Visit to a maker of solar plant maintenance equipment who sells through dealers. They want a waterless cleaning robot that works along ground-mounted rows at night, unattended, and wipes the glass with cloth. They expect to sell 100 a year.

**The tables.** Each is two modules wide, 2544 mm from top edge to bottom edge, and the width varies by up to 5 mm either way. Modules are 1257 x 977 mm with frames 35 mm deep. They stand 13 mm apart along the row and 30 mm apart at mid-table. Tilt is up to 25 degrees, and the rows run level. The long edges are free of clamps and cables to 60 mm below the glass. Weight may rest only on the outer 40 mm along those two edges. Nothing may stand out more than 200 mm past them, because vehicles use the lanes.

**The work.** All the glass should be cleaned, edge to edge and end to end, at 120 m of row an hour or better, counting the trip back. It should run 3 hours on a charge from a 25.2 V battery, at a mean draw of 120 W at most. The buyer will build a charging post at one end of each row to suit us.

**Handling and safety.** Two people lift it from row to row, so 40 kg is the limit. It lives outdoors in sun, dust and dew: IP65. If power fails, nothing may run down the slope. A stop button must be in reach from both long sides.

**Service.** Dealers change worn cloths in the field with hand tools, and don't want to take the cleaning head apart for it.

**Our side.** We are a small machine builder. We can keep only a few simple tools made specially for this product, and two fitters will build it.

# The design

Weight may rest only on the outer 40 mm of each edge, so the machine has to be a bridge 2.5 m long. The question is what it carries. One cloth roller as long as the table is wide would need no cross motion, but it sweeps along the row and pushes the dust from module to module. I want the dust to leave over the lower edge. So a short cleaning head crosses the table and wipes downhill, and then the bridge steps along.

**The bridge and its edges**

There are two trucks, one beside each edge, joined by two rails 1200 mm apart. The trucks' beams are 38.1 x 50.8 mm aluminium box tube with a 1.5 mm wall. The 50.8 mm face takes the 38 mm wide flange bearings, even where two extra wheels sit 4 mm higher. The wheels are 110 mm across and run from 3.6 to 28.6 mm inside the edge.

At 25 degrees a machine of about 46 kg pulls downhill with 46 x 9.81 x sin 25 = 191 N. Two fixed 90 mm side rollers on the upper truck take this, and 2 x 48 N more from the lower truck's springs. The lower truck's two rollers ride on sprung arms with 6 mm of swing each way, which covers the 5 mm variation in width.

Four wheels are driven, each with 3 N m. That gives 4 x 3 / 0.055 = 218 N. Rolling out of a 13 mm joint takes about 451 x 6.5 / 54.6 = 54 N if all four wheels meet it together, and I allow some 20 N for rolling. An in-line gearmotor 125 mm long, on the same 25 mm stand-off, would end 64 + 25 + 125 = 214 mm past the edge. Worm gearmotors with upright motors stay inside 200 mm, and at 60:1 they hold on a level row without a brake. The upper truck is longer, to carry sensors that find the row's end, and its extra wheels hang 4 mm clear of the glass and catch it if a driven wheel sinks.

**Crossing the slope**

The carriage and its rollers weigh about 17 kg. Climbing takes 17 x 9.81 x sin 25 = 70 N, and I allow 40 N for wiping and rolling, so 110 N. Two gearmotors of 1.9 N m on 58 mm wheel waists give 2 x 1.9 / 0.029 = 131 N.

Grip is the harder part. With weight alone, two driven wheels at a friction of 0.4 hold about 30 N. So a sprung arm at each corner presses a grooved roller up under the rail with 170 N, and the grip becomes 2 x (170 + 38) x 0.4 = 166 N. A toothed belt would not slip. But the carriage's wheels are only 270 mm apart along rails 1200 mm apart, so one belt would skew it, and two would need a shaft across. One motor for each rail is simpler. Spring-applied brakes on both motors lock the driven wheels when power fails.

The rails are 50.8 mm stainless tube with a 1 mm wall. Half the carriage at mid-span bends one by 83 x 2544³ / (48 x 193,000 x 48,500) = 3 mm, and its own weight adds less than 1 mm. The cloth can follow that.

The carriage also needs power. A cable chain would flex some 500 times a night in dust over the glass. Instead, the rails carry the supply: near rail plus, far rail minus, with shrink sleeves in their clamps. Bare stainless suits both wheels and carbon brushes. At 13 A the two rails lose about 0.3 V. Commands go by radio.

**Reaching the edges with cloth**

The beams stop the carriage. With one roller in the middle of a 455 mm frame, the axis would get no further than 1298 - 30 - 22 - 228 = 1018 mm from mid-table on the upper side, and some 200 mm at the edge would stay unwiped. Two rollers, 275 mm to each side, bring the outer axis to 1189 mm (upper) and 1199 mm (lower). The last 73 to 83 mm belongs to a slanted lath brush on each truck, which ploughs that band downhill at each step.

The rollers are 950 mm long and the step is 900 mm, so strips overlap by 50 mm. The fins fly out to 88 mm from an axis 73 mm above the glass. That 15 mm of overlap covers rail sag, and slots set the height by 3 mm each way.

One 60 W gearmotor turns both rollers by two 6 mm round belts. I allow 0.8 N m for each roller, and the motor gives 2.6. The pulleys sit in printed cups. Each belt run leaves through a channel 8 mm wide that ends 45 mm from the nip.

For cloth changes, each fin has a corded hem in a slot of an extruded core. At the near end a keeper disc closes the slots. Loosened, lifted and turned half a pitch, it opens four of them. The lowest fin then draws out under the bearing with the roller in place.

**How it is made**

At 100 a year, special tools go only where nothing else gives the shape: two extrusion dies (roller core and battery case) and simple moulds for the polyurethane treads. Beams and frame are stock tube, drilled in jigs, with crush sleeves under the bolts. Metal plates are laser-cut aluminium, and the control box is folded 1.21 mm sheet. Hubs and pins are turned. Guards, pod and battery caps are printed. Motors, bearings, clamps, sensors, switchgear and the pack are bought.

**Wiring and stopping**

The pack feeds a 20 A breaker, two contactors in series and a fuse block. There is one stop button on each truck's outer face, both wired in series to a two-channel safety relay. One drive board design serves three times, twice in the box and once on the carriage. The short truck's leads run inside the rails, so no cable crosses the stroke. Inductive sensors see the end of each pass coming, the carriage stops 22 mm before the buffers, and limit switches trip 6 mm past that stop. Two studs in the long beam's end meet the charging post.

**Assembly and service**

The long truck is built first, with battery and box, and takes the rails. The carriage is completed on the bench and slid on, then the short truck closes the frame. Rollers drop out through slots in the corner plates once the belt is off and the bolts of bearings and pulley guard are out.

**Check against the brief**

Some changes that I ask for below are not yet in the model that follows. The guards, the lift-off battery and box and the weight still to be saved hold up its release, and so does the buyer's answer on the run-offs, which isn't in yet.

- Weight within 40 mm of the edge: met. The worst is about 34 mm, on a table 5 mm wide of nominal. On one 5 mm narrow, the lower tyres overhang the edge by 1.5 mm.
- Stand-out of 200 mm: met, about 180 mm at the outermost cable.
- Edges free to 60 mm below the glass: met, the side rollers reach 40 mm down.
- 25 degree tilt: to be tested. The motors give 131 N against 110 N, but 40 N of that is my allowance for wiping and rolling. Grip needs a friction of 110 / 416 = 0.26, which must be tested on dewy rails.
- 120 m an hour: met by calculation. Two passes of 1838 mm at 0.228 m/s and a step at 0.276 m/s take about 20 s, or 160 m an hour. With the idle run out it is nearly 140. The tyres need a friction of 74 / 409 = 0.18 on dewy glass, to be tested.
- All the glass: missed at the row's ends. The last 0.6 m at each end stays unwiped, and so do the upper edge's band for the first 1.6 m and the lower edge's for the last 1.6 m, unless the site adds a run-off. That takes 1.7 m of track at each end, as the slanted brushes must clear the glass (1.06 + 0.58 = 1.64 m): one can be built with the charging post, and the buyer must be asked for the other. Across the width, the edge brushes must be tested.
- 3 hours: met if the mean draw stays within 120 W, 25.2 x 20 / 120 = 4.2 h.
- 120 W mean: to be tested. The two rollers take 28 W at their shafts, and climbing takes about 16 W at the wheels.
- 40 kg: missed. I estimate 45.9 kg: 44.7 for the parts and 1.2 for some 35 m of leads. The second rail, the second roller and the pinch arms are what I paid for with it. Battery and control box must come off by hand for each lift, which costs time at every row. They weigh about 3.1 and 2.4 kg, and their leads 0.2, so 45.9 - 5.7 = 40.2 kg would stay. The last 0.2 kg, and as much as the new guards weigh, must be saved on other parts; where has still to be worked out. Both are bolted on, and the pack's lead runs through two glands: fastenings that open without tools, and plugs that can't be swapped, have still to be worked out.
- IP65: to be tested. The bought motors and connectors are rated for it. The bare rails, their collectors and the charging studs lie outside any housing, so they must be tried in dew and dust too. Sun is no part of that rating: UV-stable grades must be named for the polypropylene rail clamps, the acetal rollers and the polyurethane belts and treads.
- Holding without power: met along the row, by the worms. Across the slope it is to be tested: the brakes lock the wheels, but these need a friction of 70 / 416 = 0.17 on dewy rails.
- Stop buttons on both sides: to be tested. There is one on each truck's outer face, 55 mm above the glass. On top of the control box, the upper one would be 0.36 m above it. Its reach must still be checked on tall tables.
- Cloth change with hand tools: to be tested. The roller stays in place, but the cord must sag 5 mm in 48.
- A few simple tools: met, with two dies and two moulds (tyre and spool tread) besides the jigs.
- Two fitters for 100 a year: not shown. The hours for each machine must be added up first.

One weak spot remains. The belts' straight runs and the wheels on the rails are open, so people must stop the machine before they reach in. Covers along the belts, and guards close to the rail at each wheel and pinch roller, must shut these off. They have still to be worked out: the covers must come away with the belts, so that a roller can drop out, and the guards must pass the rail clamps and leave the pinch arms their swing.

The carriage's 13 A peak is for starts and stalls only, and its 15 A fuse doesn't end a stall. If a traverse motor or the rollers stand still for half a second under power, the board's program must shut the drives off, which the model doesn't show yet. If the program fails, thermal cut-outs in the carriage's motors do so. In the traverse motors, one at 100 degrees C opens the brake's lead before one at 120 opens the winding's. With only the winding cut, the carriage could run down.

design.py (build123d, millimetres) builds the pieces and their assembly, and ends with product, the parts list, where each made piece names the folder of its shop programs. Its other words: bodies: what moves as one, the first standing still; joins: how the copies of a body hold; joints: a tree, each at 0 in the pose drawn; stops: copies that meet at the end of a range; couples: gears, screws, belts and cables; followers: pushed along until they touch; springs: their two ends; cables: drawn only; order: each copy with the way it comes from, and how far; show: about six seconds of the product at work; bends: pressed aside as the other moves; yearly: how many are made in a year; spec: the ratings, loads, sizes and flows of such a product; drives: what moves each axis; tools: tool points with their payload. Part 1 of 4:

FILE: design.py
"""Row-travelling dry solar panel cleaner: two trucks, two rails and a carriage with two cloth rollers."""
import math
from collections import defaultdict
from functools import cache

from build123d import *

# x runs up the table, y along the row; heights are counted from the glass.

# ---------------------------------------------------------------- stock and standard sizes
PLATE, SHEET, THIN = 4.76, 3.04, 1.21
CLEAR = {3: 3.4, 4: 4.5, 5: 5.5, 6: 6.6, 8: 9}  # ISO 273 medium
CLINCH_HOLE = {4: 5.4, 6: 8.7}  # self-clinching nuts
STANDOFF_D, STANDOFF_H = 4.2, 10
WASHER_T = {4: 0.8, 6: 1.6, 8: 1.6}
INSERT_L = {3: 4, 4: 6}
WIDE_D, WIDE_T = 24, 2  # ISO 7093 M8
STEM_D, STEM_HOLE, STEM_L = 12, 12.2, 8  # M12 x 1.5 stems of sockets, vents and antenna
SOCKET_FLANGE, SOCKET_NOSE, PLUG_D, PLUG_OUT = 4, 9, 15, 50  # IEC 61076-2 M12 connectors
GLAND_D, GLAND_HOLE, GLAND_L = 16, 16.2, 25  # M16 x 1.5, for cables of 5 to 10
RIVET_HOLE = 4.9  # ISO 15983 blind rivets 4.8
TIE_HOLE, TIE_H = 4.8, 5.5  # push-mount cable ties, and how far they hold a lead's middle from the face
MOTOR_LEAD, SIGNAL_LEAD, POWER_LEAD, CORE_LEAD = 5.5, 4, 8.5, 3.6  # 2 x 0.75 + 6 x 0.14; 4 x 0.25; 2 x 2.5; 1 x 2.5 mm2
LEAD_IN = 0.5
BORE, SHAFT_D, PRESS_D = 12, 11.98, 12.03  # H7 bores; slip and press fits
FLAT = 5  # from a shaft's axis to its flat
SET_D, SET_L, BOSS_D, BOSS_L = 5, 8, 28, 12  # set-screw boss of wheels and pulleys
UNIT_PITCH, UNIT_W, UNIT_EAR, UNIT_FLANGE, UNIT_H = 48, 38, 15, 5.5, 16  # KFL001 flange unit
GRUB_D, GRUB_L, GRUB_Z = 3, 4, 13.8
BEARING_D, BEARING_W, RING_D = 28, 8, 17.1  # 6001
CLIP_GROOVE, CLIP_T = 9, 1.1  # DIN 6799
SHAFT_HOLE = 16  # where an axle crosses a tube or plate
SLEEVE_TUBE, SLEEVE_HOLE = {4: (6.35, 0.9), 6: (11.112, 2.2), 8: (12.7, 1.8)}, {4: 6.5, 6: 11.3, 8: 12.9}  # crush sleeves
INSERT_HOLE, TAP_DRILL, THREAD_RUN_OUT, DRILL_POINT = {3: 4, 4: 5}, {3: 2.5, 4: 3.3, 5: 4.2, 6: 5, 8: 6.8}, 4, 0.6
CORNER_R, CORNER_GAP = 4, 0.2  # of laser-cut plates; between the sides of a tray
SETTING = 6  # length of the slots that set the rails' gauge and the rollers' height

# ---------------------------------------------------------------- the table that it works on
MODULE_L, MODULE_W, MODULE_H = 1257, 977, 35
MIDDLE_GAP, ROW_PITCH, ROWS, TABLE_Y = 30, 990, 4, 50
PURLIN_W, PURLIN_H, PURLIN_X = 60, 40, (330, 960)
GLASS = PURLIN_H + MODULE_H
EDGE_X = MODULE_L + MIDDLE_GAP / 2
TABLE_GRAMS = 160000
STEP = 900  # from one pass to the next

# ---------------------------------------------------------------- trucks
WHEEL_D, WHEEL_W, TYRE_T, TYRE_CROWN = 110, 25, 6, 0.8
RIM_D, RIM_T, WEB_T, WEB_R = WHEEL_D - 2 * TYRE_T, 2.5, 4, 2
AXLE_Z = WHEEL_D / 2
SIDE_D, ROLLER_W = 90, 24
SIDE_CONE, SIDE_CONE_H, SIDE_RECESS = 10, 16, 58  # lead-in under a side roller
IDLER_LIFT = 4  # the bridging wheels run this far over the glass, so that the driven ones keep the load
WEB_HOLES, WEB_HOLE_D = 4, 12  # the bearings' bolts come out through a wheel's web
PINCH_D, PINCH_RIM = 44, 2
SEAT_D, LIP_D = 27.92, 24  # seats of two 6001 bearings, and the rib between them
STUD_D, STUD_STEP_D, STUD_STEP, STUD_TIP, STUD_THREAD = 22, 16, 3, 2, 20
JOURNAL_L, GROOVE_W = ROLLER_W + 0.3, CLIP_T + 0.05
BEAM_W, BEAM_H, BEAM_WALL, TUBE_R = 38.1, 50.8, 1.5, 1.2
LONG_L, SHORT_L = 2640, 2000
BEAM_X = EDGE_X + SIDE_D / 2
BEAM_IN, BEAM_OUT = BEAM_X - BEAM_W / 2, BEAM_X + BEAM_W / 2
BEAM_LOW, BEAM_TOP = AXLE_Z - BEAM_H / 2, AXLE_Z + BEAM_H / 2
DRIVE_Y, SIDE_Y, IDLER_Y, SENSOR_Y = 760, 860, 960, (1060, 1255)
HUB_GAP = 1.5  # between a wheel's boss and its bearing
ADAPTER_L, ADAPTER_BORE = 25, 22  # between beam and gearmotor
DRIVE_AXLE_L, TRUCK_AXLE_L, SPOOL_AXLE_L = 149, 93, 124
WHEEL_FLAT, GEAR_FLAT = (2, 17), (16.5, 1.5)  # from the axle's two ends
AXLE_END = 20  # from a truck's inner bearing to the axle's end
SENSOR_X, SENSOR_D, SENSOR_L, SENSOR_NOSE = 1245, 18, 60, 14  # M18 x 1 barrel
SENSOR_PLATE_W, SENSOR_PITCH = 56, 30
BUFFER_D, BUFFER_L = 25, {"upper": 30, "lower": 20}  # the upper ones keep the cloth from the box's posts
DRAIN_D, DRAIN_X, DRAIN_END = 6, 14, 25  # in the downhill corner of a beam's floor, at its middle and its ends
STRIP_Y, STRIP_SLANT, STRIP_START = 606, 30, 42  # an edge brush's bar on the beam, under a rail; from there to the brush
STRIP_L, STRIP_W, STRIP_H, STRIP_PITCH, BRISTLE_L, BRISTLE_T, BRISTLE_ROWS = 120, 15, 8, 40, 20, 1.5, 7
STRIP_BAR_W, STRIP_RIVETS, BRISTLE_ROOT, STRIP_RIM = 20, 24, 4, 2
STATION_Y, STATION_W, STATION_L, STATION_PITCH = 678, 56, 50, 28  # stop button on each truck
CLIP_Y, CLIP_W, CLIP_H, CLIP_L = (920, 1160), 34, 11, 12
DUCT_W, DUCT_Y = 25, (-125, 470)
FLAG_Y, FLAG_L, FLAG_FOOT, FLAG_H, FLAG_RIVETS = 574, 88.9, 38.1, 20, (16, 30)  # what the carriage's end sensors see
DOCK_PITCH, DOCK_D, DOCK_HEAD, DOCK_STEM = 24, 16, 3, 12  # charging contacts in the long beam's far end
HOLDER_T, HOLDER_L, HOLDER_WALL, HOLDER_PLAY = 4, 16, 2.4, 0.4
DOCK_LEAD_X, DOCK_LEAD_Y = 10, 55  # where their lead enters the beam

# ---------------------------------------------------------------- sprung arms of the pinch rollers and the lower side rollers
ARM_W, ARM_T, ARM_R, ARM_SPRING_R, ARM_END = 19.05, 22.225, 60, 78, 11  # bar; from the pivot to roller and spring
PIVOT_D, PIVOT_FOOT_D, PIVOT_FOOT, PIVOT_THREAD = 10, 20, 3, 16
BUSH_D, BUSH_L, BUSH_FLANGE_D, BUSH_FLANGE, BUSH_PLAY = 12.05, 7, 18, 1, 0.05  # ISO 3547 flanged bush 10 x 12
PIN_SEAT_D, PIN_TAIL_D = 12.04, 8
SPRING_D, SPRING_POCKET_D, SPRING_POCKET, SPRING_RECESS = 16, 16.5, 13, 2
PINCH_SWING, SIDE_SWING = 4, 6  # of the roller to each side, until its pin's tail meets the rim of a hole
SEAT_GAP, SEAT_L = 12, 26  # the pinch spring's block under the arm
SPRING_PLATE_W, SPRING_PLATE_PITCH = 26, 22
ARM_LOW = PIVOT_FOOT + BUSH_FLANGE
ARM_MID, ARM_HIGH = ARM_LOW + ARM_T / 2, ARM_LOW + ARM_T
# Wire, active coils, free and fitted length
PINCH_SPRING = (2, 6, 42.5, SPRING_POCKET + SEAT_GAP + SPRING_RECESS)  # 170 N at the roller, 14 N less for each mm of wear
SIDE_SPRING = (1.4, 4.5, 40, SPRING_POCKET + (BEAM_W - ARM_W) / 2 + SPRING_RECESS)  # 48 N at the roller, 24 to 73 over its swing

# ---------------------------------------------------------------- worm gearmotor
GEAR_D, GEAR_L, COLLAR_L, WORM_X = 64, 34, 9, -25
CAN_D, CAN_Y, CAP_D, CAP_Y = 52, (42, 110), 58, 130

# ---------------------------------------------------------------- rails
RAIL_D, RAIL_WALL, RAIL_L, RAIL_Y = 50.8, 1, 2800, 600
CLAMP_L, CLAMP_W, CLAMP_H, CLAMP_PITCH = 86, 30, 33, 66  # DIN 3015-1, group 6
CLAMP_X, SADDLE_PITCH = 45, 62
LINER_D, LINER_X = 52, (1241, 1381)  # insulates the rail through both clamps
RAIL_Z = BEAM_TOP + PLATE + CLAMP_H
STRAP_X = 1388
BUNG_L, BUNG_LIP, RAIL_DRAIN_D, RAIL_DRAIN_END = 12, 0.8, 4, 15
# Where the short truck's leads pass the bungs: across, up and diameter
BUNG_LEADS = {"motor": (0, -10, MOTOR_LEAD), "limit": (10, 6, SIGNAL_LEAD), "stop": (-10, 6, SIGNAL_LEAD)}
SWITCH_L, SWITCH_W, SWITCH_H, SWITCH_HOLES = 60, 30, 32, ((22, -9), (38, 9))
SWITCH_TONGUE, SWITCH_OFF, SWITCH_SETTING = 36, -70, 20  # from the middle of the slots that set its trip point; their length
LEVER_L, LEVER_ROLLER, LEVER_ANGLE, LEVER_TRIP, LEVER_SWING = 96, 18, 35, 10, 45

# ---------------------------------------------------------------- carriage
CARRIAGE_X = -363
TUBE, TUBE_WALL, FRAME_W, FRAME_Y = 25.4, 1.2, 455, 554
SIDE_X, END_Y = (FRAME_W - TUBE) / 2, FRAME_Y - TUBE / 2
SPOOL_X, SPOOL_D, SPOOL_W, SPOOL_WAIST, SPOOL_GROOVE = 135, 76, 46, 58, 26
SPOOL_CORE, SPOOL_POCKET = ((23, 5), (32, 21)), (38, 30)  # radius at half width; diameter, depth
TREAD_SQUEEZE = 0.3  # by which the tread gives under the pinch spring
SPOOL_Z = RAIL_Z + RAIL_D / 2 + SPOOL_WAIST / 2 - TREAD_SQUEEZE
FRAME_LOW, FRAME_TOP = SPOOL_Z - TUBE / 2, SPOOL_Z + TUBE / 2
PINCH_X, PINCH_Z = 175, RAIL_Z - (RAIL_D + PINCH_D) / 2
PIVOT_X, SEAT_X, SEAT_Z = PINCH_X - ARM_R, PINCH_X - ARM_R + ARM_SPRING_R, PINCH_Z - ARM_W - SEAT_GAP
ROLLER_X, ROLLER_Z, CLOTH_L, CLOTH_Y = 275, 73, 950, -25
STUD_L = RAIL_Y - FRAME_Y - PLATE - ROLLER_W / 2
NOSE_X, NOSE_H, WINDOW = 332, 22, (198, 124, 46)
PLATE_MARGIN, PLATE_HEEL, PLATE_RIVETS = 32, 12, 80  # the corner plate round its bearings and bolts; its rivets' pitch
END_SENSOR_X, END_SENSOR_D, END_SENSOR_L, END_SENSOR_GAP = 318, 12, 35, 3  # M12 x 1 barrel
# The end sensor meets its flag 45 (upper) or 55 (lower) before the buffers, and the carriage slows to a stop by its encoders' count.
# The limit switch trips 6 past that stop; from 228 mm/s, contactors and brakes then need 16.
END_CLEAR, TRIP_CLEAR = 22, 16  # from the buffers
GROMMET_X, GROMMET_D = 222, 10
COLLECTOR_D, BRUSH, WIPER_D, WIPER_T, WIPER_SQUEEZE = 16, (10, 8), 22, 5, 0.8
STROKE = {side: BEAM_IN - length - NOSE_X for side, length in BUFFER_L.items()}
TRIP_REACH = (FRAME_W + LEVER_ROLLER) / 2 + LEVER_L * math.sin(math.radians(LEVER_ANGLE - LEVER_TRIP))
SWITCH_X = {side: stroke - TRIP_CLEAR + TRIP_REACH for side, stroke in STROKE.items()}
COVER_L, COVER_T, COVER_HOLE, COVER_SCREW_Y, COVER_CLIP_Y = 870, 3, 9, (-405, -135, 135, 405), 390
SENSOR_CLIPS = ((125, 200), (36, COVER_CLIP_Y))  # of an end sensor's lead, under the cover
CROSSING_X, TUBE_TIES, PLATE_TIES = 24, (75, 200), ((245, 132), (288, 97))  # its way from there to the plate's nose
TIE_OFF = TUBE / 2 - TIE_H
POD_Y, LID_W, LID_L, LID_T = 45, 114, 390, 3
POD_W, POD_L, POD_H, POD_WALL, POD_R = 112, 210, 56, 3, 7
POD_PORT_PITCH, POD_PORT_Y, POD_PORT_Z, POD_BOSS, POD_BOSS_D = 25, 68, 40, 7, 9
POD_SEAL, POD_SQUEEZE, POD_PIP_D = 3, 1, 8  # foam, and the pips that stop it at a third
PATCH = (40, 15, 1)  # antenna on the pod's wall
GASKET_T, GASKET_W, GASKET_SQUEEZE = 1.5, 6, 0.35

# ---------------------------------------------------------------- cloth rollers
CORE_D, CORE_WALL, FINS = 50, 1.2, 8
SLOT_R, SLOT_D, NECK_W, PORT_R, PORT_BOSS, PORT_DEPTH = 19, 8.6, 3.5, 21, 3, 12
PORT_W, VOID_R = 9, 0.8
FIN_T, FIN_ROOT, FIN_R, FIN_TURN = 1.5, 30, 33, 100
CORD_D, HEM_L, HEM_GAP = 5, 10, 0.1  # the bare cord is 1.5 wider than the slot's neck; seam allowance
NOTCH_W, KEEPER_D, KEEPER_T, KEEPER_HOLE = 9.525, 54, 3, 6.5
FIN_PLAY, FIN_PHASE = 1, 27
HUB_T, SPIGOT_D, SPIGOT_L, KNURL_L = 6, 26.7, 18, 8
FIN_L = CLOTH_L + HUB_T - FIN_PLAY  # from the far hub, through the near one, to the keeper
STUB_PAST, BELL_L, BELL_D, BELL_BORE, BELL_T, BELL_FLANGE = 3, 100, 30, 14, 4, 63
ENCODER_D, ENCODER_L, ENCODER_PITCH, MAGNET_D, MAGNET_T = 36, 26, 22, 6, 3
BELL_SEAT_D, BELL_SEAT_L, BELL_BUSH_L, BELL_BUSH_PRESS, BELL_BUSH_PLAY = 16, 11, 10, 0.05, 0.08  # ISO 2795 bush 12 x 16
PULLEY_D, PULLEY_W, PITCH_D, BELT_D, BELT_PITCH, PULLEY_Y = 60, 22, 56, 6, 10, 462
MOTOR_Z, MOTOR_Y, MOTOR_D, MOTOR_L, MOTOR_PCD, MOTOR_PILOT = 222, 506, 52, 125, 40, 24
BRACKET_W, BRACKET_PITCH, BRACKET_TOP, BRACKET_R, BRACKET_BEND, PILOT_HOLE = 100, 80, 36, 15, 6, MOTOR_PILOT + 0.3
GUARD_D, GUARD_L, GUARD_WALL, GUARD_EAR_D = 76, 46, 2.4, 11
CHANNEL_W, CHANNEL_L = 8, 45  # each run of a belt leaves its guard through a channel this far from the nip
GUARD_PITCH, GUARD_DROP = 72, 20  # its screws, under the motor's axis
CUP_Y, CUP_BORE, CUP_L, CUP_NECK = 455, 66, 31, 21  # the guard of a roller's pulley
CUP_LEG_X, CUP_LEG_PITCH = 39, 26
BELT_SLOPE = math.degrees(math.atan2(MOTOR_Z - ROLLER_Z, ROLLER_X))

# ---------------------------------------------------------------- battery and control box
CASE_W, CASE_H, CASE_L, CASE_WALL, CASE_R, CASE_Y = 88, 108, 340, 1.5, 5, 325
CASE_PITCH, CAP_L, CAP_WALL = 304, 24, 3
CASE_X, CASE_Z = BEAM_IN + CASE_W / 2, BEAM_TOP + CASE_H / 2
PACK, PACK_R, PACK_PLAY, CRADLE_T, CRADLE_R, CRADLE_Y = (64, 84, 260), 14, 0.3, 10, 24, 100
CRADLE_GRIP = 1  # by which the foam is larger than the case and smaller than the pack
CRADLE_NOTCH = 14  # passes the case's nuts
RIB_W, RIB_T, RIB_PITCH = 44, 4, 60  # in the caps
HEAD_PITCH = 30  # of the charging socket and the gland in the near cap
BOX_W, BOX_H, BOX_D, BOX_Y = 260, 280, 121, -385
DOOR_LIP, DOOR_PLAY, DOOR_SEAL, DOOR_SEAL_W, DOOR_SEAL_OUT, DOOR_SQUEEZE = 22, 4, 6, 10, 2.5, 2
PILLAR_AF, PILLAR_THREAD, O_RING, O_SEAT = 12.7, 14, (7, 1.5), (10.4, 1.15)  # bore and cord; diameter and depth
POST_W, POST_T, POST_Y, POST_PITCH, POST_BOX_Z = 30, 7.94, 114, 26, (-120, 120)
BOX_Z = BEAM_TOP + BOX_H / 2
# Inside the box: along the row, up, and out from its back wall, all from the middle of that wall
BOARD_L, BOARD_W, BOARD_T, BOARD_R, BOARD_HOLE, BOARD_HOLES, BOARD_Z = 120, 80, 1.6, 3, 3.2, (110, 70), (-15, 75)
SOCKETS = {"power": (-5, -29), "motor 1": (-49, -16), "motor 2": (49, -16), "switched": (30, -31), "input 1": (-51, 16), "input 2": (51, 16),
           "input 3": (-36, 33), "link": (36, 33), "standby": (21, 33), "antenna": (8, 33), "safety": (-24, 33)}
PLUG_H, PEG_D, PEG_OFF, PEG_PITCH = 9, 3, 3.2, 12.3  # the inlet's two locating pegs
PORT_OUT, SERVICE_OUT, SERVICE_Z = 48, 84, (-35, 10, 55)
BREAKER_AT, BREAKER, BREAKER_PITCH = (15, 68), (20, 36), 50
ANTENNA_AT, VENT_AT = (-75, 70), (0, 80)
RESET_Z, RESET_D, RESET_L = -80, 16, 22  # in the box's far end
# Switchgear: along the row, up, and its turn
CONTACTORS_AT, FUSES_AT, RELAY_AT, GEAR_PITCH, GEAR_H = ((78, -98, 90), (27, -98, 90)), (-45, -100, 0), (92, 30, 90), 44, 40


# ================================================================ shared sketches and features
def oval():
    """The outline of a two-bolt flange."""
    with BuildSketch() as outline:
        Circle(UNIT_W / 2)
        with GridLocations(UNIT_PITCH, 0, 2, 1):
            Circle(UNIT_EAR / 2)
        make_hull()
    return outline.sketch


def half_section(points):
    """A closed outline of (radius, height), to revolve about z."""
    with BuildSketch(Plane.XZ) as section:
        Polygon(*points, align=None)
    return section.sketch


def box_section(w, h, wall):
    with BuildSketch() as section:
        RectangleRounded(w, h, TUBE_R)
        Rectangle(w - 2 * wall, h - 2 * wall, mode=Mode.SUBTRACT)
    return section.sketch


def hexagon(flats):
    with BuildSketch() as outline:
        RegularPolygon(flats / 2, 6, major_radius=False)
    return outline.sketch


def channel(width, depth, t):
    """A bent U, open toward +y, with an inside radius of one thickness."""
    with BuildSketch() as section:
        with Locations((0, depth)):
            RectangleRounded(width, 2 * depth, 2 * t)
            RectangleRounded(width - 2 * t, 2 * depth - 2 * t, t, mode=Mode.SUBTRACT)
            Rectangle(width, depth, align=(Align.CENTER, Align.MIN), mode=Mode.SUBTRACT)
    return section.sketch


@cache
def tapped_port(size, depth):
    """A blind thread that goes in along +z, with its drilled run-out and point."""
    r, end = TAP_DRILL[size] / 2, depth + THREAD_RUN_OUT
    with BuildPart() as port:
        revolve(half_section([(0, 0), (size / 2, 0), (size / 2, depth), (r, depth), (r, end), (0, end + DRILL_POINT * r)]), Axis.Z)
    return port.part


def at_both_ends(points, length):
    return [Location((x, y, s * length / 2), (90 + 90 * s, 0, 0)) for s in (-1, 1) for x, y in points]


def both(*values):
    return [s * v for v in values for s in (-1, 1)]


def corners(w, h):
    return [(x, y) for x in both(w / 2) for y in both(h / 2)]


def around(r, count, start=0):
    return [(r * math.cos(a), r * math.sin(a)) for a in (math.radians(start + 360 * k / count) for k in range(count))]


UP = (Align.CENTER, Align.CENTER, Align.MIN)
DOWN = (Align.CENTER, Align.CENTER, Align.MAX)
X, Y, Z = Vector(1, 0, 0), Vector(0, 1, 0), Vector(0, 0, 1)


# ================================================================ tubes
def bolts_at(size, out, *stations, off=0):
    """Bolts through a tube: along it, off its centre, their size, and the face from which their sleeves go in."""
    return [(y, off, size, out) for y in stations]


def either_side(pitch, *stations):
    return [y + o for y in stations for o in both(pitch / 2)]


BUFFER_Y = FRAME_Y + PLATE / 2
SIDE_SPRING_Y = SIDE_Y + ARM_R - ARM_SPRING_R
TRUCK_BOLTS = (bolts_at(6, -X, *either_side(UNIT_PITCH, *both(DRIVE_Y)), *both(BUFFER_Y))
               + bolts_at(8, -Z, *either_side(SADDLE_PITCH, *both(RAIL_Y))))
LONG_BOLTS = (TRUCK_BOLTS + bolts_at(8, -Z, *both(SIDE_Y)) + bolts_at(6, -X, *either_side(UNIT_PITCH, *both(IDLER_Y)), off=IDLER_LIFT)
              + bolts_at(6, -Z, *either_side(SENSOR_PITCH, *both(*SENSOR_Y))) + bolts_at(6, Z, *either_side(CASE_PITCH, CASE_Y))
              + [bolt for z in both(POST_PITCH / 2) for bolt in bolts_at(6, -X, *either_side(2 * POST_Y, BOX_Y), off=z)]
              + bolts_at(6, X, *either_side(STATION_PITCH, -STATION_Y)))
SHORT_BOLTS = TRUCK_BOLTS + bolts_at(6, -Z, *both(SIDE_Y + ARM_R)) + bolts_at(6, X, *either_side(STATION_PITCH, STATION_Y))
SPOOL_BOLTS, BRACKET_BOLTS = bolts_at(6, X, *either_side(UNIT_PITCH, *both(SPOOL_X))), bolts_at(6, Z, *both(BRACKET_PITCH / 2))
COVER_BOLTS = bolts_at(4, -Z, *COVER_SCREW_Y)
# Holes in one wall: along the tube, off its centre, diameter and face
STRIP_PLACE = Pos(0, STRIP_Y) * Rot(0, 0, 180 + STRIP_SLANT)
FLAG_HOLES = [(-FLAG_Y - y, 0, RIVET_HOLE, -X) for y in FLAG_RIVETS]
STRIP_HOLES = [(p.Y, p.X, RIVET_HOLE, -Z) for p in ((STRIP_PLACE * Pos(x, 0)).position for x in both(STRIP_RIVETS / 2))]
LONG_HOLES = (FLAG_HOLES + STRIP_HOLES + [(DOCK_LEAD_Y, DOCK_LEAD_X, GROMMET_D, Z)]
              + [(y, -DRAIN_X, DRAIN_D, -Z) for y in (0, *both(LONG_L / 2 - DRAIN_END))])
SHORT_HOLES = (FLAG_HOLES + STRIP_HOLES + [(y, 0, PIN_TAIL_D + 2 * SIDE_SWING, -Z) for y in both(SIDE_Y)]
               + [(y, z, RIVET_HOLE, X) for y in both(SIDE_SPRING_Y) for z in both(SPRING_PLATE_PITCH / 2)]
               + [(y, DRAIN_X, DRAIN_D, -Z) for y in (0, *both(SHORT_L / 2 - DRAIN_END))])
END_HOLES = ([(y, 0, RIVET_HOLE, X) for y in either_side(PLATE_RIVETS, *both(SPOOL_X))]
             + [(y, -TIE_OFF, TIE_HOLE, -Z) for y in both(CROSSING_X)] + [(y, TIE_OFF, TIE_HOLE, -Z) for y in both(*TUBE_TIES)])
DRIVE_SHAFTS = [(y, 0) for y in both(DRIVE_Y)]
# Width, height, wall, length, bolts, where shafts cross, and holes in one wall
LONG_BEAM = (BEAM_W, BEAM_H, BEAM_WALL, LONG_L, LONG_BOLTS, DRIVE_SHAFTS + [(y, IDLER_LIFT) for y in both(IDLER_Y)], LONG_HOLES)
SHORT_BEAM = (BEAM_W, BEAM_H, BEAM_WALL, SHORT_L, SHORT_BOLTS, DRIVE_SHAFTS, SHORT_HOLES)
END_TUBE = (TUBE, TUBE, TUBE_WALL, FRAME_W, SPOOL_BOLTS + BRACKET_BOLTS, [(y, 0) for y in both(SPOOL_X)], END_HOLES)
SIDE_TUBE = (TUBE, TUBE, TUBE_WALL, 2 * (FRAME_Y - TUBE), COVER_BOLTS, [], [])


def bolt_faces(w, h, bolts):
    """For each bolt: its place on the tube's face, its size, and the tube's depth there."""
    for y, off, size, out in bolts:
        depth, beside = (w, Z) if out.X else (h, X)
        yield Location(Plane(Y * y + beside * off + out * depth / 2, Y, out)), size, depth


def drilled_tube(w, h, wall, length, bolts=(), shafts=(), holes=()):
    """A box tube along y; at each bolt one wall is opened for a crush sleeve."""
    with BuildPart() as tube:
        extrude(Plane.XZ * box_section(w, h, wall), length / 2, both=True)
        for y, z in shafts:
            with Locations((0, y, z)):
                Cylinder(SHAFT_HOLE / 2, w, rotation=(0, 90, 0), mode=Mode.SUBTRACT)
        for face, size, depth in bolt_faces(w, h, bolts):
            with Locations(face):
                CounterBoreHole(CLEAR[size] / 2, SLEEVE_HOLE[size] / 2, 2 * wall, depth)
        for face, d, _ in bolt_faces(w, h, holes):
            with Locations(face):
                Hole(d / 2, 2 * wall)
    return tube.part


@cache
def make_long_beam():
    return drilled_tube(*LONG_BEAM)


@cache
def make_short_beam():
    return drilled_tube(*SHORT_BEAM)


@cache
def make_end_tube():
    return drilled_tube(*END_TUBE)


@cache
def make_side_tube():
    return drilled_tube(*SIDE_TUBE)


# Bolt size and length; the cover's sleeves pass through it, so that it can't be crushed
SLEEVES = {"Saddle sleeve": (8, BEAM_H - BEAM_WALL), "Upright sleeve": (6, BEAM_H - BEAM_WALL), "Cross sleeve": (6, BEAM_W - BEAM_WALL),
           "Frame sleeve": (6, TUBE - TUBE_WALL), "Cover sleeve": (4, TUBE - TUBE_WALL + COVER_T)}


def round_tube(d, wall, length):
    with BuildPart() as tube:
        with BuildSketch():
            Circle(d / 2)
            Circle(d / 2 - wall, mode=Mode.SUBTRACT)
        extrude(amount=length / 2, both=True)
    return tube.part


def sleeve(name):
    size, length = SLEEVES[name]
    return round_tube(*SLEEVE_TUBE[size], length)


@cache
def make_saddle_sleeve():
    return sleeve("Saddle sleeve")


@cache
def make_upright_sleeve():
    return sleeve("Upright sleeve")


@cache
def make_cross_sleeve():
    return sleeve("Cross sleeve")


@cache
def make_frame_sleeve():
    return sleeve("Frame sleeve")


@cache
def make_cover_sleeve():
    return sleeve("Cover sleeve")


@cache
def make_rail():
    """Track of the carriage, and one pole of its supply. Dew drains from the underside of its lower end."""
    with BuildPart() as rail:
        add(round_tube(RAIL_D, RAIL_WALL, RAIL_L))
        with Locations(Location((0, -RAIL_D / 2, RAIL_DRAIN_END - RAIL_L / 2), (90, 0, 0))):
            Hole(RAIL_DRAIN_D / 2, 2 * RAIL_WALL)
    return rail.part


# ================================================================ flat pieces
@cache
def make_saddle_plate():
    """Carries two rail clamps, one on each side of the beam."""
    with BuildPart() as plate:
        with BuildSketch():
            RectangleRounded(2 * CLAMP_X + CLAMP_W, CLAMP_L, CORNER_R)
            with GridLocations(2 * CLAMP_X, CLAMP_PITCH, 2, 2):
                Circle(CLINCH_HOLE[6] / 2, mode=Mode.SUBTRACT)
            with GridLocations(0, SADDLE_PITCH, 1, 2):
                SlotCenterToCenter(SETTING, CLEAR[8], rotation=90, mode=Mode.SUBTRACT)
        extrude(amount=PLATE)
    return plate.part


@cache
def make_clamp_plate():
    with BuildPart() as plate:
        with BuildSketch():
            RectangleRounded(CLAMP_W, CLAMP_L, CORNER_R)
            with GridLocations(0, CLAMP_PITCH, 1, 2):
                Circle(CLEAR[6] / 2, mode=Mode.SUBTRACT)
        extrude(amount=SHEET)
    return plate.part


SWITCH_NUTS = [(SWITCH_OFF + x, y) for x, y in SWITCH_HOLES]


@cache
def make_switch_plate():
    """A clamp plate with a tongue for the limit switch; it slides along the rail to set the trip point."""
    with BuildPart() as plate:
        with BuildSketch() as outline:
            Rectangle(CLAMP_W + SWITCH_SETTING, CLAMP_L)
            Rectangle(SWITCH_W / 2 - SWITCH_OFF, SWITCH_TONGUE, align=(Align.MAX, Align.CENTER))
            fillet(outline.vertices(), CORNER_R)
            with GridLocations(0, CLAMP_PITCH, 1, 2):
                SlotCenterToCenter(SWITCH_SETTING, CLEAR[6], mode=Mode.SUBTRACT)
            with Locations(*SWITCH_NUTS):
                Circle(CLINCH_HOLE[4] / 2, mode=Mode.SUBTRACT)
        extrude(amount=PLATE)
    return plate.part


@cache
def make_sensor_plate():
    reach = BEAM_X - SENSOR_X
    with BuildPart() as plate:
        with BuildSketch():
            with Locations((-reach / 2, 0)):
                RectangleRounded(reach + BEAM_W, SENSOR_PLATE_W, CORNER_R)
            with GridLocations(0, SENSOR_PITCH, 1, 2):
                Circle(CLEAR[6] / 2, mode=Mode.SUBTRACT)
            with Locations((-reach, 0)):
                Circle(SENSOR_D / 2 + 0.25, mode=Mode.SUBTRACT)
        extrude(amount=SHEET)
    return plate.part


STRIP_MID = STRIP_START + STRIP_L / 2


@cache
def make_brush_bar():
    """Holds an edge brush at a slant under a beam."""
    start, end = -(STRIP_RIVETS + STRIP_BAR_W) / 2, STRIP_START + STRIP_L
    with BuildPart() as bar:
        with BuildSketch():
            with Locations(((start + end) / 2, 0)):
                SlotOverall(end - start, STRIP_BAR_W)
            with GridLocations(STRIP_RIVETS, 0, 2, 1):
                Circle(RIVET_HOLE / 2, mode=Mode.SUBTRACT)
            with Locations((STRIP_MID, 0)), GridLocations(STRIP_PITCH, 0, 2, 1):
                Circle(CLEAR[4] / 2, mode=Mode.SUBTRACT)
        extrude(amount=SHEET)
    return bar.part


CUP_SCREWS = [(CUP_LEG_X, y) for y in both(CUP_LEG_PITCH / 2)]


@cache
def make_corner_plate():
    """Holds a spool wheel, a pinch arm and one end of a cloth roller; its nose meets the buffer."""
    half, top, outer, low = PLATE_RIVETS / 2 + PLATE_HEEL, SPOOL_Z + UNIT_W / 2, ROLLER_X + PLATE_MARGIN, AXLE_Z - NOSE_H / 2
    with BuildPart() as plate:
        with BuildSketch() as outline:
            Polygon((SPOOL_X - half, top), (PIVOT_X - PLATE_HEEL, PINCH_Z - PLATE_HEEL), (SEAT_X - PLATE_HEEL, SEAT_Z - PLATE_HEEL),
                    (SEAT_X + PLATE_HEEL, SEAT_Z - PLATE_HEEL), (SEAT_X + 2 * PLATE_HEEL, low), (NOSE_X, low), (NOSE_X, low + NOSE_H),
                    (outer, low + NOSE_H), (outer, ROLLER_Z + UNIT_W / 2), (SPOOL_X + half, top), align=None)
            fillet(outline.vertices(), CORNER_R)
            with Locations((SPOOL_X, SPOOL_Z)):
                Circle(SHAFT_HOLE / 2, mode=Mode.SUBTRACT)
                with GridLocations(UNIT_PITCH, 0, 2, 1):
                    Circle(CLEAR[6] / 2, mode=Mode.SUBTRACT)
                with GridLocations(PLATE_RIVETS, 0, 2, 1):
                    Circle(RIVET_HOLE / 2, mode=Mode.SUBTRACT)
            with Locations((ROLLER_X, low)):  # the roller drops out through this slot, with its bearings
                SlotCenterToCenter(2 * (ROLLER_Z - low) + SETTING, SHAFT_HOLE, rotation=90, mode=Mode.SUBTRACT)
            fillet([v for v in outline.vertices() if abs(v.Y - low) < 0.01 and abs(v.X - ROLLER_X) < SHAFT_HOLE], CORNER_R)
            with Locations((ROLLER_X, ROLLER_Z)), GridLocations(UNIT_PITCH, 0, 2, 1):
                SlotCenterToCenter(SETTING, CLEAR[6], rotation=90, mode=Mode.SUBTRACT)
            with Locations(*[(Pos(ROLLER_X, ROLLER_Z) * Rot(0, 0, 180 - BELT_SLOPE) * Pos(*p)).position for p in CUP_SCREWS]):
                SlotCenterToCenter(SETTING, CLEAR[5], rotation=90, mode=Mode.SUBTRACT)  # the guard is set with its roller
            with Locations(*PLATE_TIES):
                Circle(TIE_HOLE / 2, mode=Mode.SUBTRACT)
            for x, z, d in (WINDOW, (SPOOL_X, RAIL_Z, COLLECTOR_D + 0.3), (GROMMET_X, ROLLER_Z, GROMMET_D),
                            (END_SENSOR_X, AXLE_Z, END_SENSOR_D + 0.3), (PIVOT_X, PINCH_Z, CLEAR[6]), (SEAT_X, SEAT_Z, CLEAR[6]),
                            (PINCH_X, PINCH_Z, PIN_TAIL_D + 2 * PINCH_SWING)):
                with Locations((x, z)):
                    Circle(d / 2, mode=Mode.SUBTRACT)
        extrude(amount=PLATE / 2, both=True)
    return plate.part


SPRING_DROP = BEAM_H / 2 + ARM_MID


def spring_plate_outline():
    low, top = -SPRING_DROP - ARM_END, SPRING_PLATE_PITCH / 2 + ARM_END
    with BuildSketch() as outline:
        with Locations((0, (low + top) / 2)):
            RectangleRounded(SPRING_PLATE_W, top - low, CORNER_R)
        with GridLocations(0, SPRING_PLATE_PITCH, 1, 2):
            Circle(RIVET_HOLE / 2, mode=Mode.SUBTRACT)
    return outline.sketch


@cache
def make_spring_plate():
    """Hangs from the short beam, and seats a side roller's spring."""
    with BuildPart() as plate:
        extrude(spring_plate_outline(), PLATE)
        with Locations((0, -SPRING_DROP)):
            Cylinder(SPRING_POCKET_D / 2, SPRING_RECESS, align=UP, mode=Mode.SUBTRACT)
    return plate.part


@cache
def make_end_flag():
    """A length of angle on each beam; the carriage's end sensor sees it from its tip all the way to the buffers."""
    with BuildPart() as flag:
        with BuildSketch():
            Rectangle(FLAG_L, PLATE, align=Align.MIN)
            Rectangle(PLATE, FLAG_FOOT, align=Align.MIN)
        extrude(amount=FLAG_H / 2, both=True)
        with BuildSketch(Plane.YZ), Locations(*[(y, 0) for y in FLAG_RIVETS]):
            Circle(RIVET_HOLE / 2)
        extrude(amount=PLATE, mode=Mode.SUBTRACT)
    return flag.part


@cache
def make_wiper():
    """Felt round a carbon brush: it wipes the track and keeps the dust out."""
    with BuildPart() as wiper:
        with BuildSketch():
            Circle(WIPER_D / 2)
            RectangleRounded(BRUSH[0] + 1, BRUSH[1] + 1, 0.5, mode=Mode.SUBTRACT)
        extrude(amount=WIPER_T)
    return wiper.part


@cache
def make_box_post():
    low, top = BEAM_LOW - BOX_Z, BOX_H / 2
    with BuildPart() as post:
        with BuildSketch():
            with Locations((0, (low + top) / 2)):
                RectangleRounded(POST_W, top - low, CORNER_R)
            with Locations(*[(0, z) for z in (*POST_BOX_Z, *(AXLE_Z - BOX_Z + o for o in both(POST_PITCH / 2)))]):
                Circle(CLEAR[6] / 2, mode=Mode.SUBTRACT)
        extrude(amount=POST_T)
    return post.part


POD_SIDE_SCREWS = corners(POD_W - 2 * POD_R, (POD_L - 2 * POD_R) / 3)
POD_SCREWS = corners(POD_W - 2 * POD_R, POD_L - 2 * POD_R) + POD_SIDE_SCREWS


@cache
def make_cover():
    """Frosted sheet; its wide screw holes let it grow in the sun."""
    with BuildPart() as cover:
        with BuildSketch():
            RectangleRounded(FRAME_W, COVER_L, CORNER_R)
            with Locations(*[(x, y) for x in both(SIDE_X) for y in COVER_SCREW_Y]):
                Circle(COVER_HOLE / 2, mode=Mode.SUBTRACT)
            with Locations(*[(x, POD_Y + y) for x, y in POD_SCREWS]):
                Circle(CLEAR[4] / 2, mode=Mode.SUBTRACT)
        extrude(amount=COVER_T)
    return cover.part


@cache
def make_pod_plate():
    """Spreads the pod's weight over the cover, and shades it."""
    with BuildPart() as plate:
        with BuildSketch():
            RectangleRounded(LID_W, LID_L, CORNER_R)
            with Locations(*POD_SCREWS):
                Circle(CLEAR[4] / 2, mode=Mode.SUBTRACT)
        extrude(amount=LID_T)
    return plate.part


def rim(w, h, r, wall, boss):
    """A wall with a round screw boss in each corner."""
    with BuildSketch() as section:
        RectangleRounded(w, h, r)
        with BuildSketch(mode=Mode.SUBTRACT) as room:
            Rectangle(w - 2 * wall, h - 2 * wall)
            with GridLocations(w - boss, h - boss, 2, 2):
                Rectangle(boss, boss, mode=Mode.SUBTRACT)
            inside = [v for v in room.vertices() if abs(v.X) < w / 2 - wall - 0.01 and abs(v.Y) < h / 2 - wall - 0.01]
            fillet(inside, min(r, boss - wall - 1.5))
            fillet([v for v in room.vertices() if abs(abs(v.X) - w / 2 + wall) < 0.01 or abs(abs(v.Y) - h / 2 + wall) < 0.01], 1)
    return section.sketch


def pod_rim(wall):
    with BuildSketch() as section:
        add(rim(POD_W, POD_L, POD_R, wall, 2 * POD_R))
        with Locations(*POD_SIDE_SCREWS):
            Circle(POD_R - 0.5)
    return section.sketch


@cache
def make_pod_gasket():
    with BuildPart() as ring:
        with BuildSketch():
            add(pod_rim(GASKET_W))
            with Locations(*POD_SCREWS):
                Circle(POD_PIP_D / 2 + 0.1, mode=Mode.SUBTRACT)
        extrude(amount=POD_SEAL)
    return ring.part


@cache
def make_battery_gasket():
    with BuildPart() as ring:
        with BuildSketch():
            add(rim(CASE_W, CASE_H, CASE_R, GASKET_W, 2 * CASE_R + 1))
            with Locations(*CASE_PORTS):
                Circle(4 / 2 + 0.1, mode=Mode.SUBTRACT)
        extrude(amount=GASKET_T)
    return ring.part


DOOR_W, DOOR_H = BOX_W + 2 * (THIN + DOOR_PLAY), BOX_H + 2 * (THIN + DOOR_PLAY)


@cache
def make_door_gasket():
    """The box's edge sinks into it all round."""
    w, h = BOX_W + 2 * DOOR_SEAL_OUT, BOX_H + 2 * DOOR_SEAL_OUT
    with BuildPart() as ring:
        with BuildSketch():
            RectangleRounded(w, h, 1)
            RectangleRounded(w - 2 * DOOR_SEAL_W, h - 2 * DOOR_SEAL_W, 1, mode=Mode.SUBTRACT)
        extrude(amount=DOOR_SEAL)
    return ring.part


@cache
def make_pack_cradle():
    """A foam ring, open where it passes the nuts in the case's floor."""
    with BuildPart() as cradle:
        with BuildSketch():
            RectangleRounded(CASE_W - 2 * CASE_WALL + CRADLE_GRIP, CASE_H - 2 * CASE_WALL + CRADLE_GRIP, CRADLE_R)
            RectangleRounded(PACK[0] - CRADLE_GRIP, PACK[1] - CRADLE_GRIP, PACK_R, mode=Mode.SUBTRACT)
            with Locations((BEAM_X - CASE_X, CASE_H / 2)):
                Rectangle(CRADLE_NOTCH, CASE_H - PACK[1] + PACK_R, mode=Mode.SUBTRACT)
        extrude(amount=CRADLE_T / 2, both=True)
    return cradle.part


@cache
def make_drive_board():
    with BuildPart() as board:
        with BuildSketch():
            RectangleRounded(BOARD_L, BOARD_W, BOARD_R)
            with GridLocations(*BOARD_HOLES, 2, 2):
                Circle(BOARD_HOLE / 2, mode=Mode.SUBTRACT)
            with Locations(SOCKETS["power"]), Locations((PEG_OFF, 0)), GridLocations(0, PEG_PITCH, 1, 2):
                Circle(PEG_D / 2, mode=Mode.SUBTRACT)
        extrude(amount=BOARD_T)
    return board.part


# ================================================================ bent pieces
def pan(w, h, depth):
    """An open tray on z = 0 whose four sides meet edge to edge."""
    bend, ear = 2 * THIN, THIN + CORNER_GAP
    with BuildPart() as tray:
        extrude(Plane.XZ * channel(w, depth, THIN), h / 2 - bend, both=True)
        extrude(Plane.YZ * channel(h, depth, THIN), w / 2 - bend, both=True)
        with Locations((0, 0, bend + THIN)):
            with GridLocations(w - THIN, 0, 2, 1):
                Box(THIN, h - 2 * ear, depth - bend - THIN, align=UP)
            with GridLocations(0, h - THIN, 1, 2):
                Box(w - 2 * ear, THIN, depth - bend - THIN, align=UP)
    return tray.part


# Fittings in the box's ends: which end, up, out from the back wall, and kind
BOARD_PORTS = {"motor 1": "Motor", "motor 2": "Motor", "input 1": "Signal", "input 2": "Signal"}
BOX_PORTS = [(math.copysign(1, SOCKETS[name][0]), z + SOCKETS[name][1], PORT_OUT, kind) for z in BOARD_Z for name, kind in BOARD_PORTS.items()]
BOX_PORTS += [(s, z, SERVICE_OUT, kind) for s, middle in ((-1, "Signal"), (1, "Gland")) for z, kind in zip(SERVICE_Z, ("Power", middle, "Signal"))]
# Holes of the box as (along or up, out from the back wall, diameter)
BOX_END_HOLES = {end: [(z, out, GLAND_HOLE if kind == "Gland" else STEM_HOLE) for s, z, out, kind in BOX_PORTS if s == end] for end in (-1, 1)}
BOX_END_HOLES[1].append((RESET_Z, SERVICE_OUT, GLAND_HOLE))
BREAKER_SCREWS = [(BREAKER_AT[0], BREAKER_AT[1] + o) for o in both(BREAKER_PITCH / 2)]
BOX_TOP_HOLES = [(*ANTENNA_AT, STEM_HOLE)] + [(*s, CLINCH_HOLE[4]) for s in BREAKER_SCREWS]
BOX_LOW_HOLES = [(*VENT_AT, STEM_HOLE)]
STANDOFFS = [(x, z + y) for z in BOARD_Z for x, y in corners(*BOARD_HOLES)]
PILLARS = [(y, z) for y in both(POST_Y) for z in POST_BOX_Z]
GEAR_SCREWS = [(y + dy, z + dz) for y, z, turn in (*CONTACTORS_AT, FUSES_AT, RELAY_AT) for dy, dz in around(GEAR_PITCH / 2, 2, turn)]
BOX_BACK_HOLES = [(*p, STANDOFF_D) for p in STANDOFFS] + [(*p, CLEAR[6]) for p in PILLARS] + [(*p, CLEAR[4]) for p in GEAR_SCREWS]
DOOR_OUT = BOX_D - DOOR_SQUEEZE + DOOR_SEAL + THIN
PILLAR_L = DOOR_OUT - 2 * THIN


@cache
def make_box_body():
    """Its four corners are welded shut before coating; the beads aren't drawn"""
    with BuildPart() as body:
        add(pan(BOX_W, BOX_H, BOX_D))
        for x, y, d in BOX_BACK_HOLES:
            with Locations((x, y, 0)):
                Cylinder(d / 2, 2 * THIN, mode=Mode.SUBTRACT)
        for side, holes in BOX_END_HOLES.items():
            for y, z, d in holes:
                with Locations((side * BOX_W / 2, y, z)):
                    Cylinder(d / 2, 2 * THIN, rotation=(0, 90, 0), mode=Mode.SUBTRACT)
        for side, holes in ((1, BOX_TOP_HOLES), (-1, BOX_LOW_HOLES)):
            for x, z, d in holes:
                with Locations((x, side * BOX_H / 2, z)):
                    Cylinder(d / 2, 2 * THIN, rotation=(90, 0, 0), mode=Mode.SUBTRACT)
        with Locations((BREAKER_AT[0], BOX_H / 2, BREAKER_AT[1])):
            Box(BREAKER[0], 2 * THIN, BREAKER[1], mode=Mode.SUBTRACT)
    return body.part


@cache
def make_box_door():
    with BuildPart() as door:
        add(pan(DOOR_W, DOOR_H, DOOR_LIP))
        with Locations(*PILLARS):
            Cylinder(CLEAR[6] / 2, 2 * THIN, mode=Mode.SUBTRACT)
    return door.part


@cache
def make_door_pillar():
    """Ties the door to the posts and sets the gasket's squeeze; an O-ring in each end seals the screw's hole."""
    with BuildPart() as pillar:
        extrude(hexagon(PILLAR_AF), PILLAR_L / 2, both=True)
        with Locations(*at_both_ends([(0, 0)], PILLAR_L)):
            add(tapped_port(6, PILLAR_THREAD), mode=Mode.SUBTRACT)
            Cylinder(O_SEAT[0] / 2, O_SEAT[1], align=UP, mode=Mode.SUBTRACT)
    return pillar.part


BRACKET_FOOT, BRACKET_RISE = FRAME_Y - MOTOR_Y + PLATE, MOTOR_Z - FRAME_TOP
BRACKET_BOLT = END_Y - MOTOR_Y + PLATE
MOTOR_SCREWS = around(MOTOR_PCD / 2, 4, 45)
GUARD_SCREWS = [(x, -GUARD_DROP) for x in both(GUARD_PITCH / 2)]


@cache
def make_motor_bracket():
    with BuildPart() as bracket:
        with BuildSketch(Plane.YZ) as section:
            Rectangle(BRACKET_FOOT, BRACKET_RISE + BRACKET_TOP, align=Align.MIN)
            with Locations((PLATE, PLATE)):
                Rectangle(BRACKET_FOOT, BRACKET_RISE + BRACKET_TOP, align=Align.MIN, mode=Mode.SUBTRACT)
            fillet(section.vertices().sort_by_distance((PLATE, PLATE, 0))[0], BRACKET_BEND)
            fillet(section.vertices().sort_by_distance((0, 0, 0))[0], BRACKET_BEND + PLATE)
        extrude(amount=BRACKET_W / 2, both=True)
        fillet(bracket.edges().filter_by(Axis.Y).group_by(Axis.Z)[-1], BRACKET_R)
        fillet(bracket.edges().filter_by(Axis.Z).group_by(Axis.Y)[-1], CORNER_R)
        with BuildSketch(Plane.XZ), Locations((0, BRACKET_RISE)):
            Circle(PILOT_HOLE / 2)
            with Locations(*MOTOR_SCREWS):
                Circle(CLEAR[5] / 2)
            with Locations(*GUARD_SCREWS):
                Circle(CLEAR[4] / 2)
        extrude(amount=-PLATE, mode=Mode.SUBTRACT)
        with BuildSketch(), Locations(*[(x, BRACKET_BOLT) for x in both(BRACKET_PITCH / 2)]):
            Circle(CLEAR[6] / 2)
        extrude(amount=PLATE, mode=Mode.SUBTRACT)
    return bracket.part


# ================================================================ wheels and shafts
# Wheels and pulleys stand with their boss on z = 0 and their body toward -z.
def set_screw_hole():
    with BuildPart() as hole:
        with Locations((0, 0, BOSS_L / 2)):
            Cylinder(SET_D / 2, BOSS_D, rotation=(0, 90, 0), align=UP)
    return hole.part


def boss_outline():
    r, c = BORE / 2, LEAD_IN
    return [(BOSS_D / 2, 0), (BOSS_D / 2, BOSS_L - c), (BOSS_D / 2 - c, BOSS_L), (r + c, BOSS_L), (r, BOSS_L - c)]

@cache
def make_wheel_hub():
    """Its rim is knurled and primed for the tyre."""
    r, c = RIM_D / 2, LEAD_IN
    with BuildPart() as hub:
        revolve(half_section([*boss_outline(), (BORE / 2, c - WEB_T), (BORE / 2 + c, -WEB_T), (r - RIM_T, -WEB_T), (r - RIM_T, -WHEEL_W),
                              (r, -WHEEL_W), (r, 0)]), Axis.Z)
        fillet(hub.edges().filter_by(GeomType.CIRCLE).filter_by(lambda e: abs(e.radius - r + RIM_T) < 0.01).sort_by(Axis.Z)[-1], WEB_R)
        with PolarLocations(UNIT_PITCH / 2, WEB_HOLES, 45):
            Hole(WEB_HOLE_D / 2)
        add(set_screw_hole(), mode=Mode.SUBTRACT)
    return hub.part


@cache
def make_tyre():
    r = WHEEL_D / 2
    with BuildPart() as tyre:
        with BuildSketch(Plane.XZ):
            with BuildLine():
                Polyline((r - TYRE_CROWN, 0), (RIM_D / 2, 0), (RIM_D / 2, -WHEEL_W), (r - TYRE_CROWN, -WHEEL_W))
                ThreePointArc((r - TYRE_CROWN, -WHEEL_W), (r, -WHEEL_W / 2), (r - TYRE_CROWN, 0))
            make_face()
        revolve(axis=Axis.Z)
    return tyre.part


def spool_vee():
    """The hub's waist, from the open end to the boss."""
    (r0, w0), (r1, w1) = SPOOL_CORE
    mid = -SPOOL_W / 2
    return [(r1, -SPOOL_W), (r1, mid - w1), (r0, mid - w0), (r0, mid + w0), (r1, mid + w1), (r1, 0)]


@cache
def make_spool_hub():
    """Its waist is knurled and primed for the tread."""
    r, floor, c = SPOOL_POCKET[0] / 2, SPOOL_POCKET[1] - SPOOL_W, LEAD_IN
    with BuildPart() as hub:
        revolve(half_section([*boss_outline(), (BORE / 2, floor + c), (BORE / 2 + c, floor), (r, floor), (r, c - SPOOL_W),
                              (r + c, -SPOOL_W), *spool_vee()]), Axis.Z)
        add(set_screw_hole(), mode=Mode.SUBTRACT)
    return hub.part


@cache
def make_spool_tread():
    with BuildPart() as tread:
        with BuildSketch(Plane.XZ):
            Polygon(*spool_vee(), (SPOOL_D / 2, 0), (SPOOL_D / 2, -SPOOL_W), align=None)
            with Locations((SPOOL_WAIST / 2 + SPOOL_GROOVE, -SPOOL_W / 2)):
                Circle(SPOOL_GROOVE, mode=Mode.SUBTRACT)
        revolve(axis=Axis.Z)
    return tread.part


BELT_GROOVES = [-PULLEY_W / 2 + o for o in both(BELT_PITCH / 2)]


@cache
def make_pulley():
    r, c = PULLEY_D / 2, LEAD_IN
    with BuildPart() as pulley:
        with BuildSketch(Plane.XZ):
            Polygon(*boss_outline(), (BORE / 2, c - PULLEY_W), (BORE / 2 + c, -PULLEY_W), (r - c, -PULLEY_W), (r, c - PULLEY_W), (r, -c),
                    (r - c, 0), align=None)
            with Locations(*[(PITCH_D / 2 + BELT_D / 2, z) for z in BELT_GROOVES]):
                SlotCenterToCenter(BELT_D, BELT_D, mode=Mode.SUBTRACT)
        revolve(axis=Axis.Z)
        add(set_screw_hole(), mode=Mode.SUBTRACT)
    return pulley.part


def shaft(length, flats=(), press=0, pocket=0):
    """Ground bar from z = 0, with flats toward +x, a press seat that begins with a knurl, and a magnet's pocket at its end."""
    with BuildPart() as bar:
        Cylinder(SHAFT_D / 2, length, align=UP)
        if press:
            Cylinder(PRESS_D / 2, press, align=UP)
        ends = bar.edges().filter_by(GeomType.CIRCLE).group_by(Axis.Z)
        chamfer(ends[0] + ends[-1], LEAD_IN)
        for start, end in flats:
            with Locations((FLAT, 0, start)):
                Box(BORE, BORE, end - start, align=(Align.MIN, Align.CENTER, Align.MIN), mode=Mode.SUBTRACT)
        if pocket:
            with Locations((0, 0, length)):
                Cylinder(MAGNET_D / 2 + 0.05, pocket, align=DOWN, mode=Mode.SUBTRACT)
    return bar.part


DRIVE_FLATS = (WHEEL_FLAT, tuple(DRIVE_AXLE_L - z for z in GEAR_FLAT))
HUB_L = SPIGOT_L + HUB_T
NEAR_START, FAR_START = CLOTH_L / 2 - CLOTH_Y - SPIGOT_L, CLOTH_L / 2 + CLOTH_Y - SPIGOT_L
IDLE_STUB_L, PULLEY_STUB_L = FRAME_Y + STUB_PAST - NEAR_START, FRAME_Y + STUB_PAST - FAR_START
ENCODER_STUB_L = round(FRAME_Y + PLATE + BELL_L - 1 - NEAR_START)
PULLEY_FLAT = (PULLEY_Y + PULLEY_W - 1 - FAR_START, PULLEY_Y + PULLEY_W + BOSS_L + 1 - FAR_START)


@cache
def make_drive_axle():
    return shaft(DRIVE_AXLE_L, DRIVE_FLATS)


@cache
def make_truck_axle():
    return shaft(TRUCK_AXLE_L, [WHEEL_FLAT])


@cache
def make_spool_axle():
    return shaft(SPOOL_AXLE_L, [WHEEL_FLAT])


@cache
def make_idle_stub():
    return shaft(IDLE_STUB_L, press=HUB_L)


@cache
def make_pulley_stub():
    return shaft(PULLEY_STUB_L, [PULLEY_FLAT], press=HUB_L)


@cache
def make_encoder_stub():
    return shaft(ENCODER_STUB_L, press=HUB_L, pocket=MAGNET_T)


@cache
def make_motor_adapter():
    with BuildPart() as adapter:
        with BuildSketch():
            add(oval())
            Circle(ADAPTER_BORE / 2, mode=Mode.SUBTRACT)
            with GridLocations(UNIT_PITCH, 0, 2, 1):
                Circle(CLEAR[6] / 2, mode=Mode.SUBTRACT)
        extrude(amount=ADAPTER_L)
    return adapter.part


def roller_seat(end, inward):
    """A bearing's seat, from one face of a roller to its rib."""
    r, floor = SEAT_D / 2, end + inward * BEARING_W
    return [(r + LEAD_IN, end), (r, end + inward * LEAD_IN), (r, floor), (LIP_D / 2, floor)]


def guide_roller(d):
    """A bearing goes in from each side, so the rib holds the roller even when heat eases the fit."""
    r = d / 2
    with BuildPart() as roller:
        revolve(half_section([(r - 1, 0), (r, 1), (r, ROLLER_W - 1), (r - 1, ROLLER_W),
                              *roller_seat(ROLLER_W, -1), *roller_seat(0, 1)[::-1]]), Axis.Z)
    return roller.part


@cache
def make_side_roller():
    """The cone under its tread leads it past the table's edge as the robot is set down."""
    r, tip = SIDE_D / 2, ROLLER_W + SIDE_CONE_H
    with BuildPart() as roller:
        revolve(half_section([(r - 1, 0), (r, 1), (r, ROLLER_W), (r - SIDE_CONE, tip), (SIDE_RECESS / 2, tip), (SIDE_RECESS / 2, ROLLER_W),
                              *roller_seat(ROLLER_W, -1), *roller_seat(0, 1)[::-1]]), Axis.Z)
    return roller.part


@cache
def make_pinch_roller():
    with BuildPart() as roller:
        add(guide_roller(PINCH_D + 2 * PINCH_RIM))
        with Locations((0, 0, ROLLER_W / 2)):
            Torus(PINCH_D / 2 + SPOOL_GROOVE, SPOOL_GROOVE, mode=Mode.SUBTRACT)
    return roller.part


STUD_END = STUD_L + JOURNAL_L + GROOVE_W + STUD_TIP


def clipped_end(d, groove):
    """A journal's end, from its clip's groove on."""
    r, c, end = d / 2, LEAD_IN, groove + GROOVE_W + STUD_TIP
    return [(r, groove), (CLIP_GROOVE / 2, groove), (CLIP_GROOVE / 2, groove + GROOVE_W), (r, groove + GROOVE_W), (r, end - c), (r - c, end),
            (0, end)]


def roller_journal():
    return [(STUD_STEP_D / 2, STUD_L), (BORE / 2, STUD_L), *clipped_end(BORE, STUD_L + JOURNAL_L)]


@cache
def make_roller_stud():
    c = LEAD_IN
    with BuildPart() as stud:
        revolve(half_section([(0, 0), (STUD_D / 2 - c, 0), (STUD_D / 2, c), (STUD_D / 2, STUD_L - 2 * STUD_STEP),
                              (STUD_STEP_D / 2, STUD_L - STUD_STEP), *roller_journal()]), Axis.Z)
        add(tapped_port(8, STUD_THREAD), mode=Mode.SUBTRACT)
    return stud.part


# ================================================================ sprung arms
PIVOT_GROOVE = ARM_HIGH + BUSH_FLANGE + 0.4


@cache
def make_roller_arm():
    """Reamed for the pivot's bushes and the roller's pin; its spring stands in the pocket. Turned over, it serves the other hand."""
    with BuildPart() as arm:
        with Locations((ARM_SPRING_R / 2, 0)):
            Box(ARM_SPRING_R + 2 * ARM_END, ARM_W, ARM_T)
        with Locations((0, 0), (ARM_R, 0)):
            Hole(BORE / 2)
        chamfer(arm.edges().filter_by(GeomType.CIRCLE), LEAD_IN)
        with Locations((ARM_SPRING_R, ARM_W / 2)):
            Cylinder(SPRING_POCKET_D / 2, 2 * SPRING_POCKET, rotation=(90, 0, 0), mode=Mode.SUBTRACT)
    return arm.part


def pin_shank():
    """From the tail's end to the collar."""
    tail, seat, c = PIN_TAIL_D / 2, PIN_SEAT_D / 2, LEAD_IN
    return [(tail - c, -PLATE), (tail, c - PLATE), (tail, ARM_LOW), (seat - c, ARM_LOW), (seat, ARM_LOW + 2 * c), (seat, ARM_HIGH),
            (STUD_STEP_D / 2, ARM_HIGH)]


@cache
def make_arm_pin():
    """Pressed into the arm up to its collar; its tail ends the arm's swing."""
    with BuildPart() as pin:
        revolve(half_section([(0, -PLATE), *pin_shank(), *roller_journal()]), Axis.Z)
    return pin.part
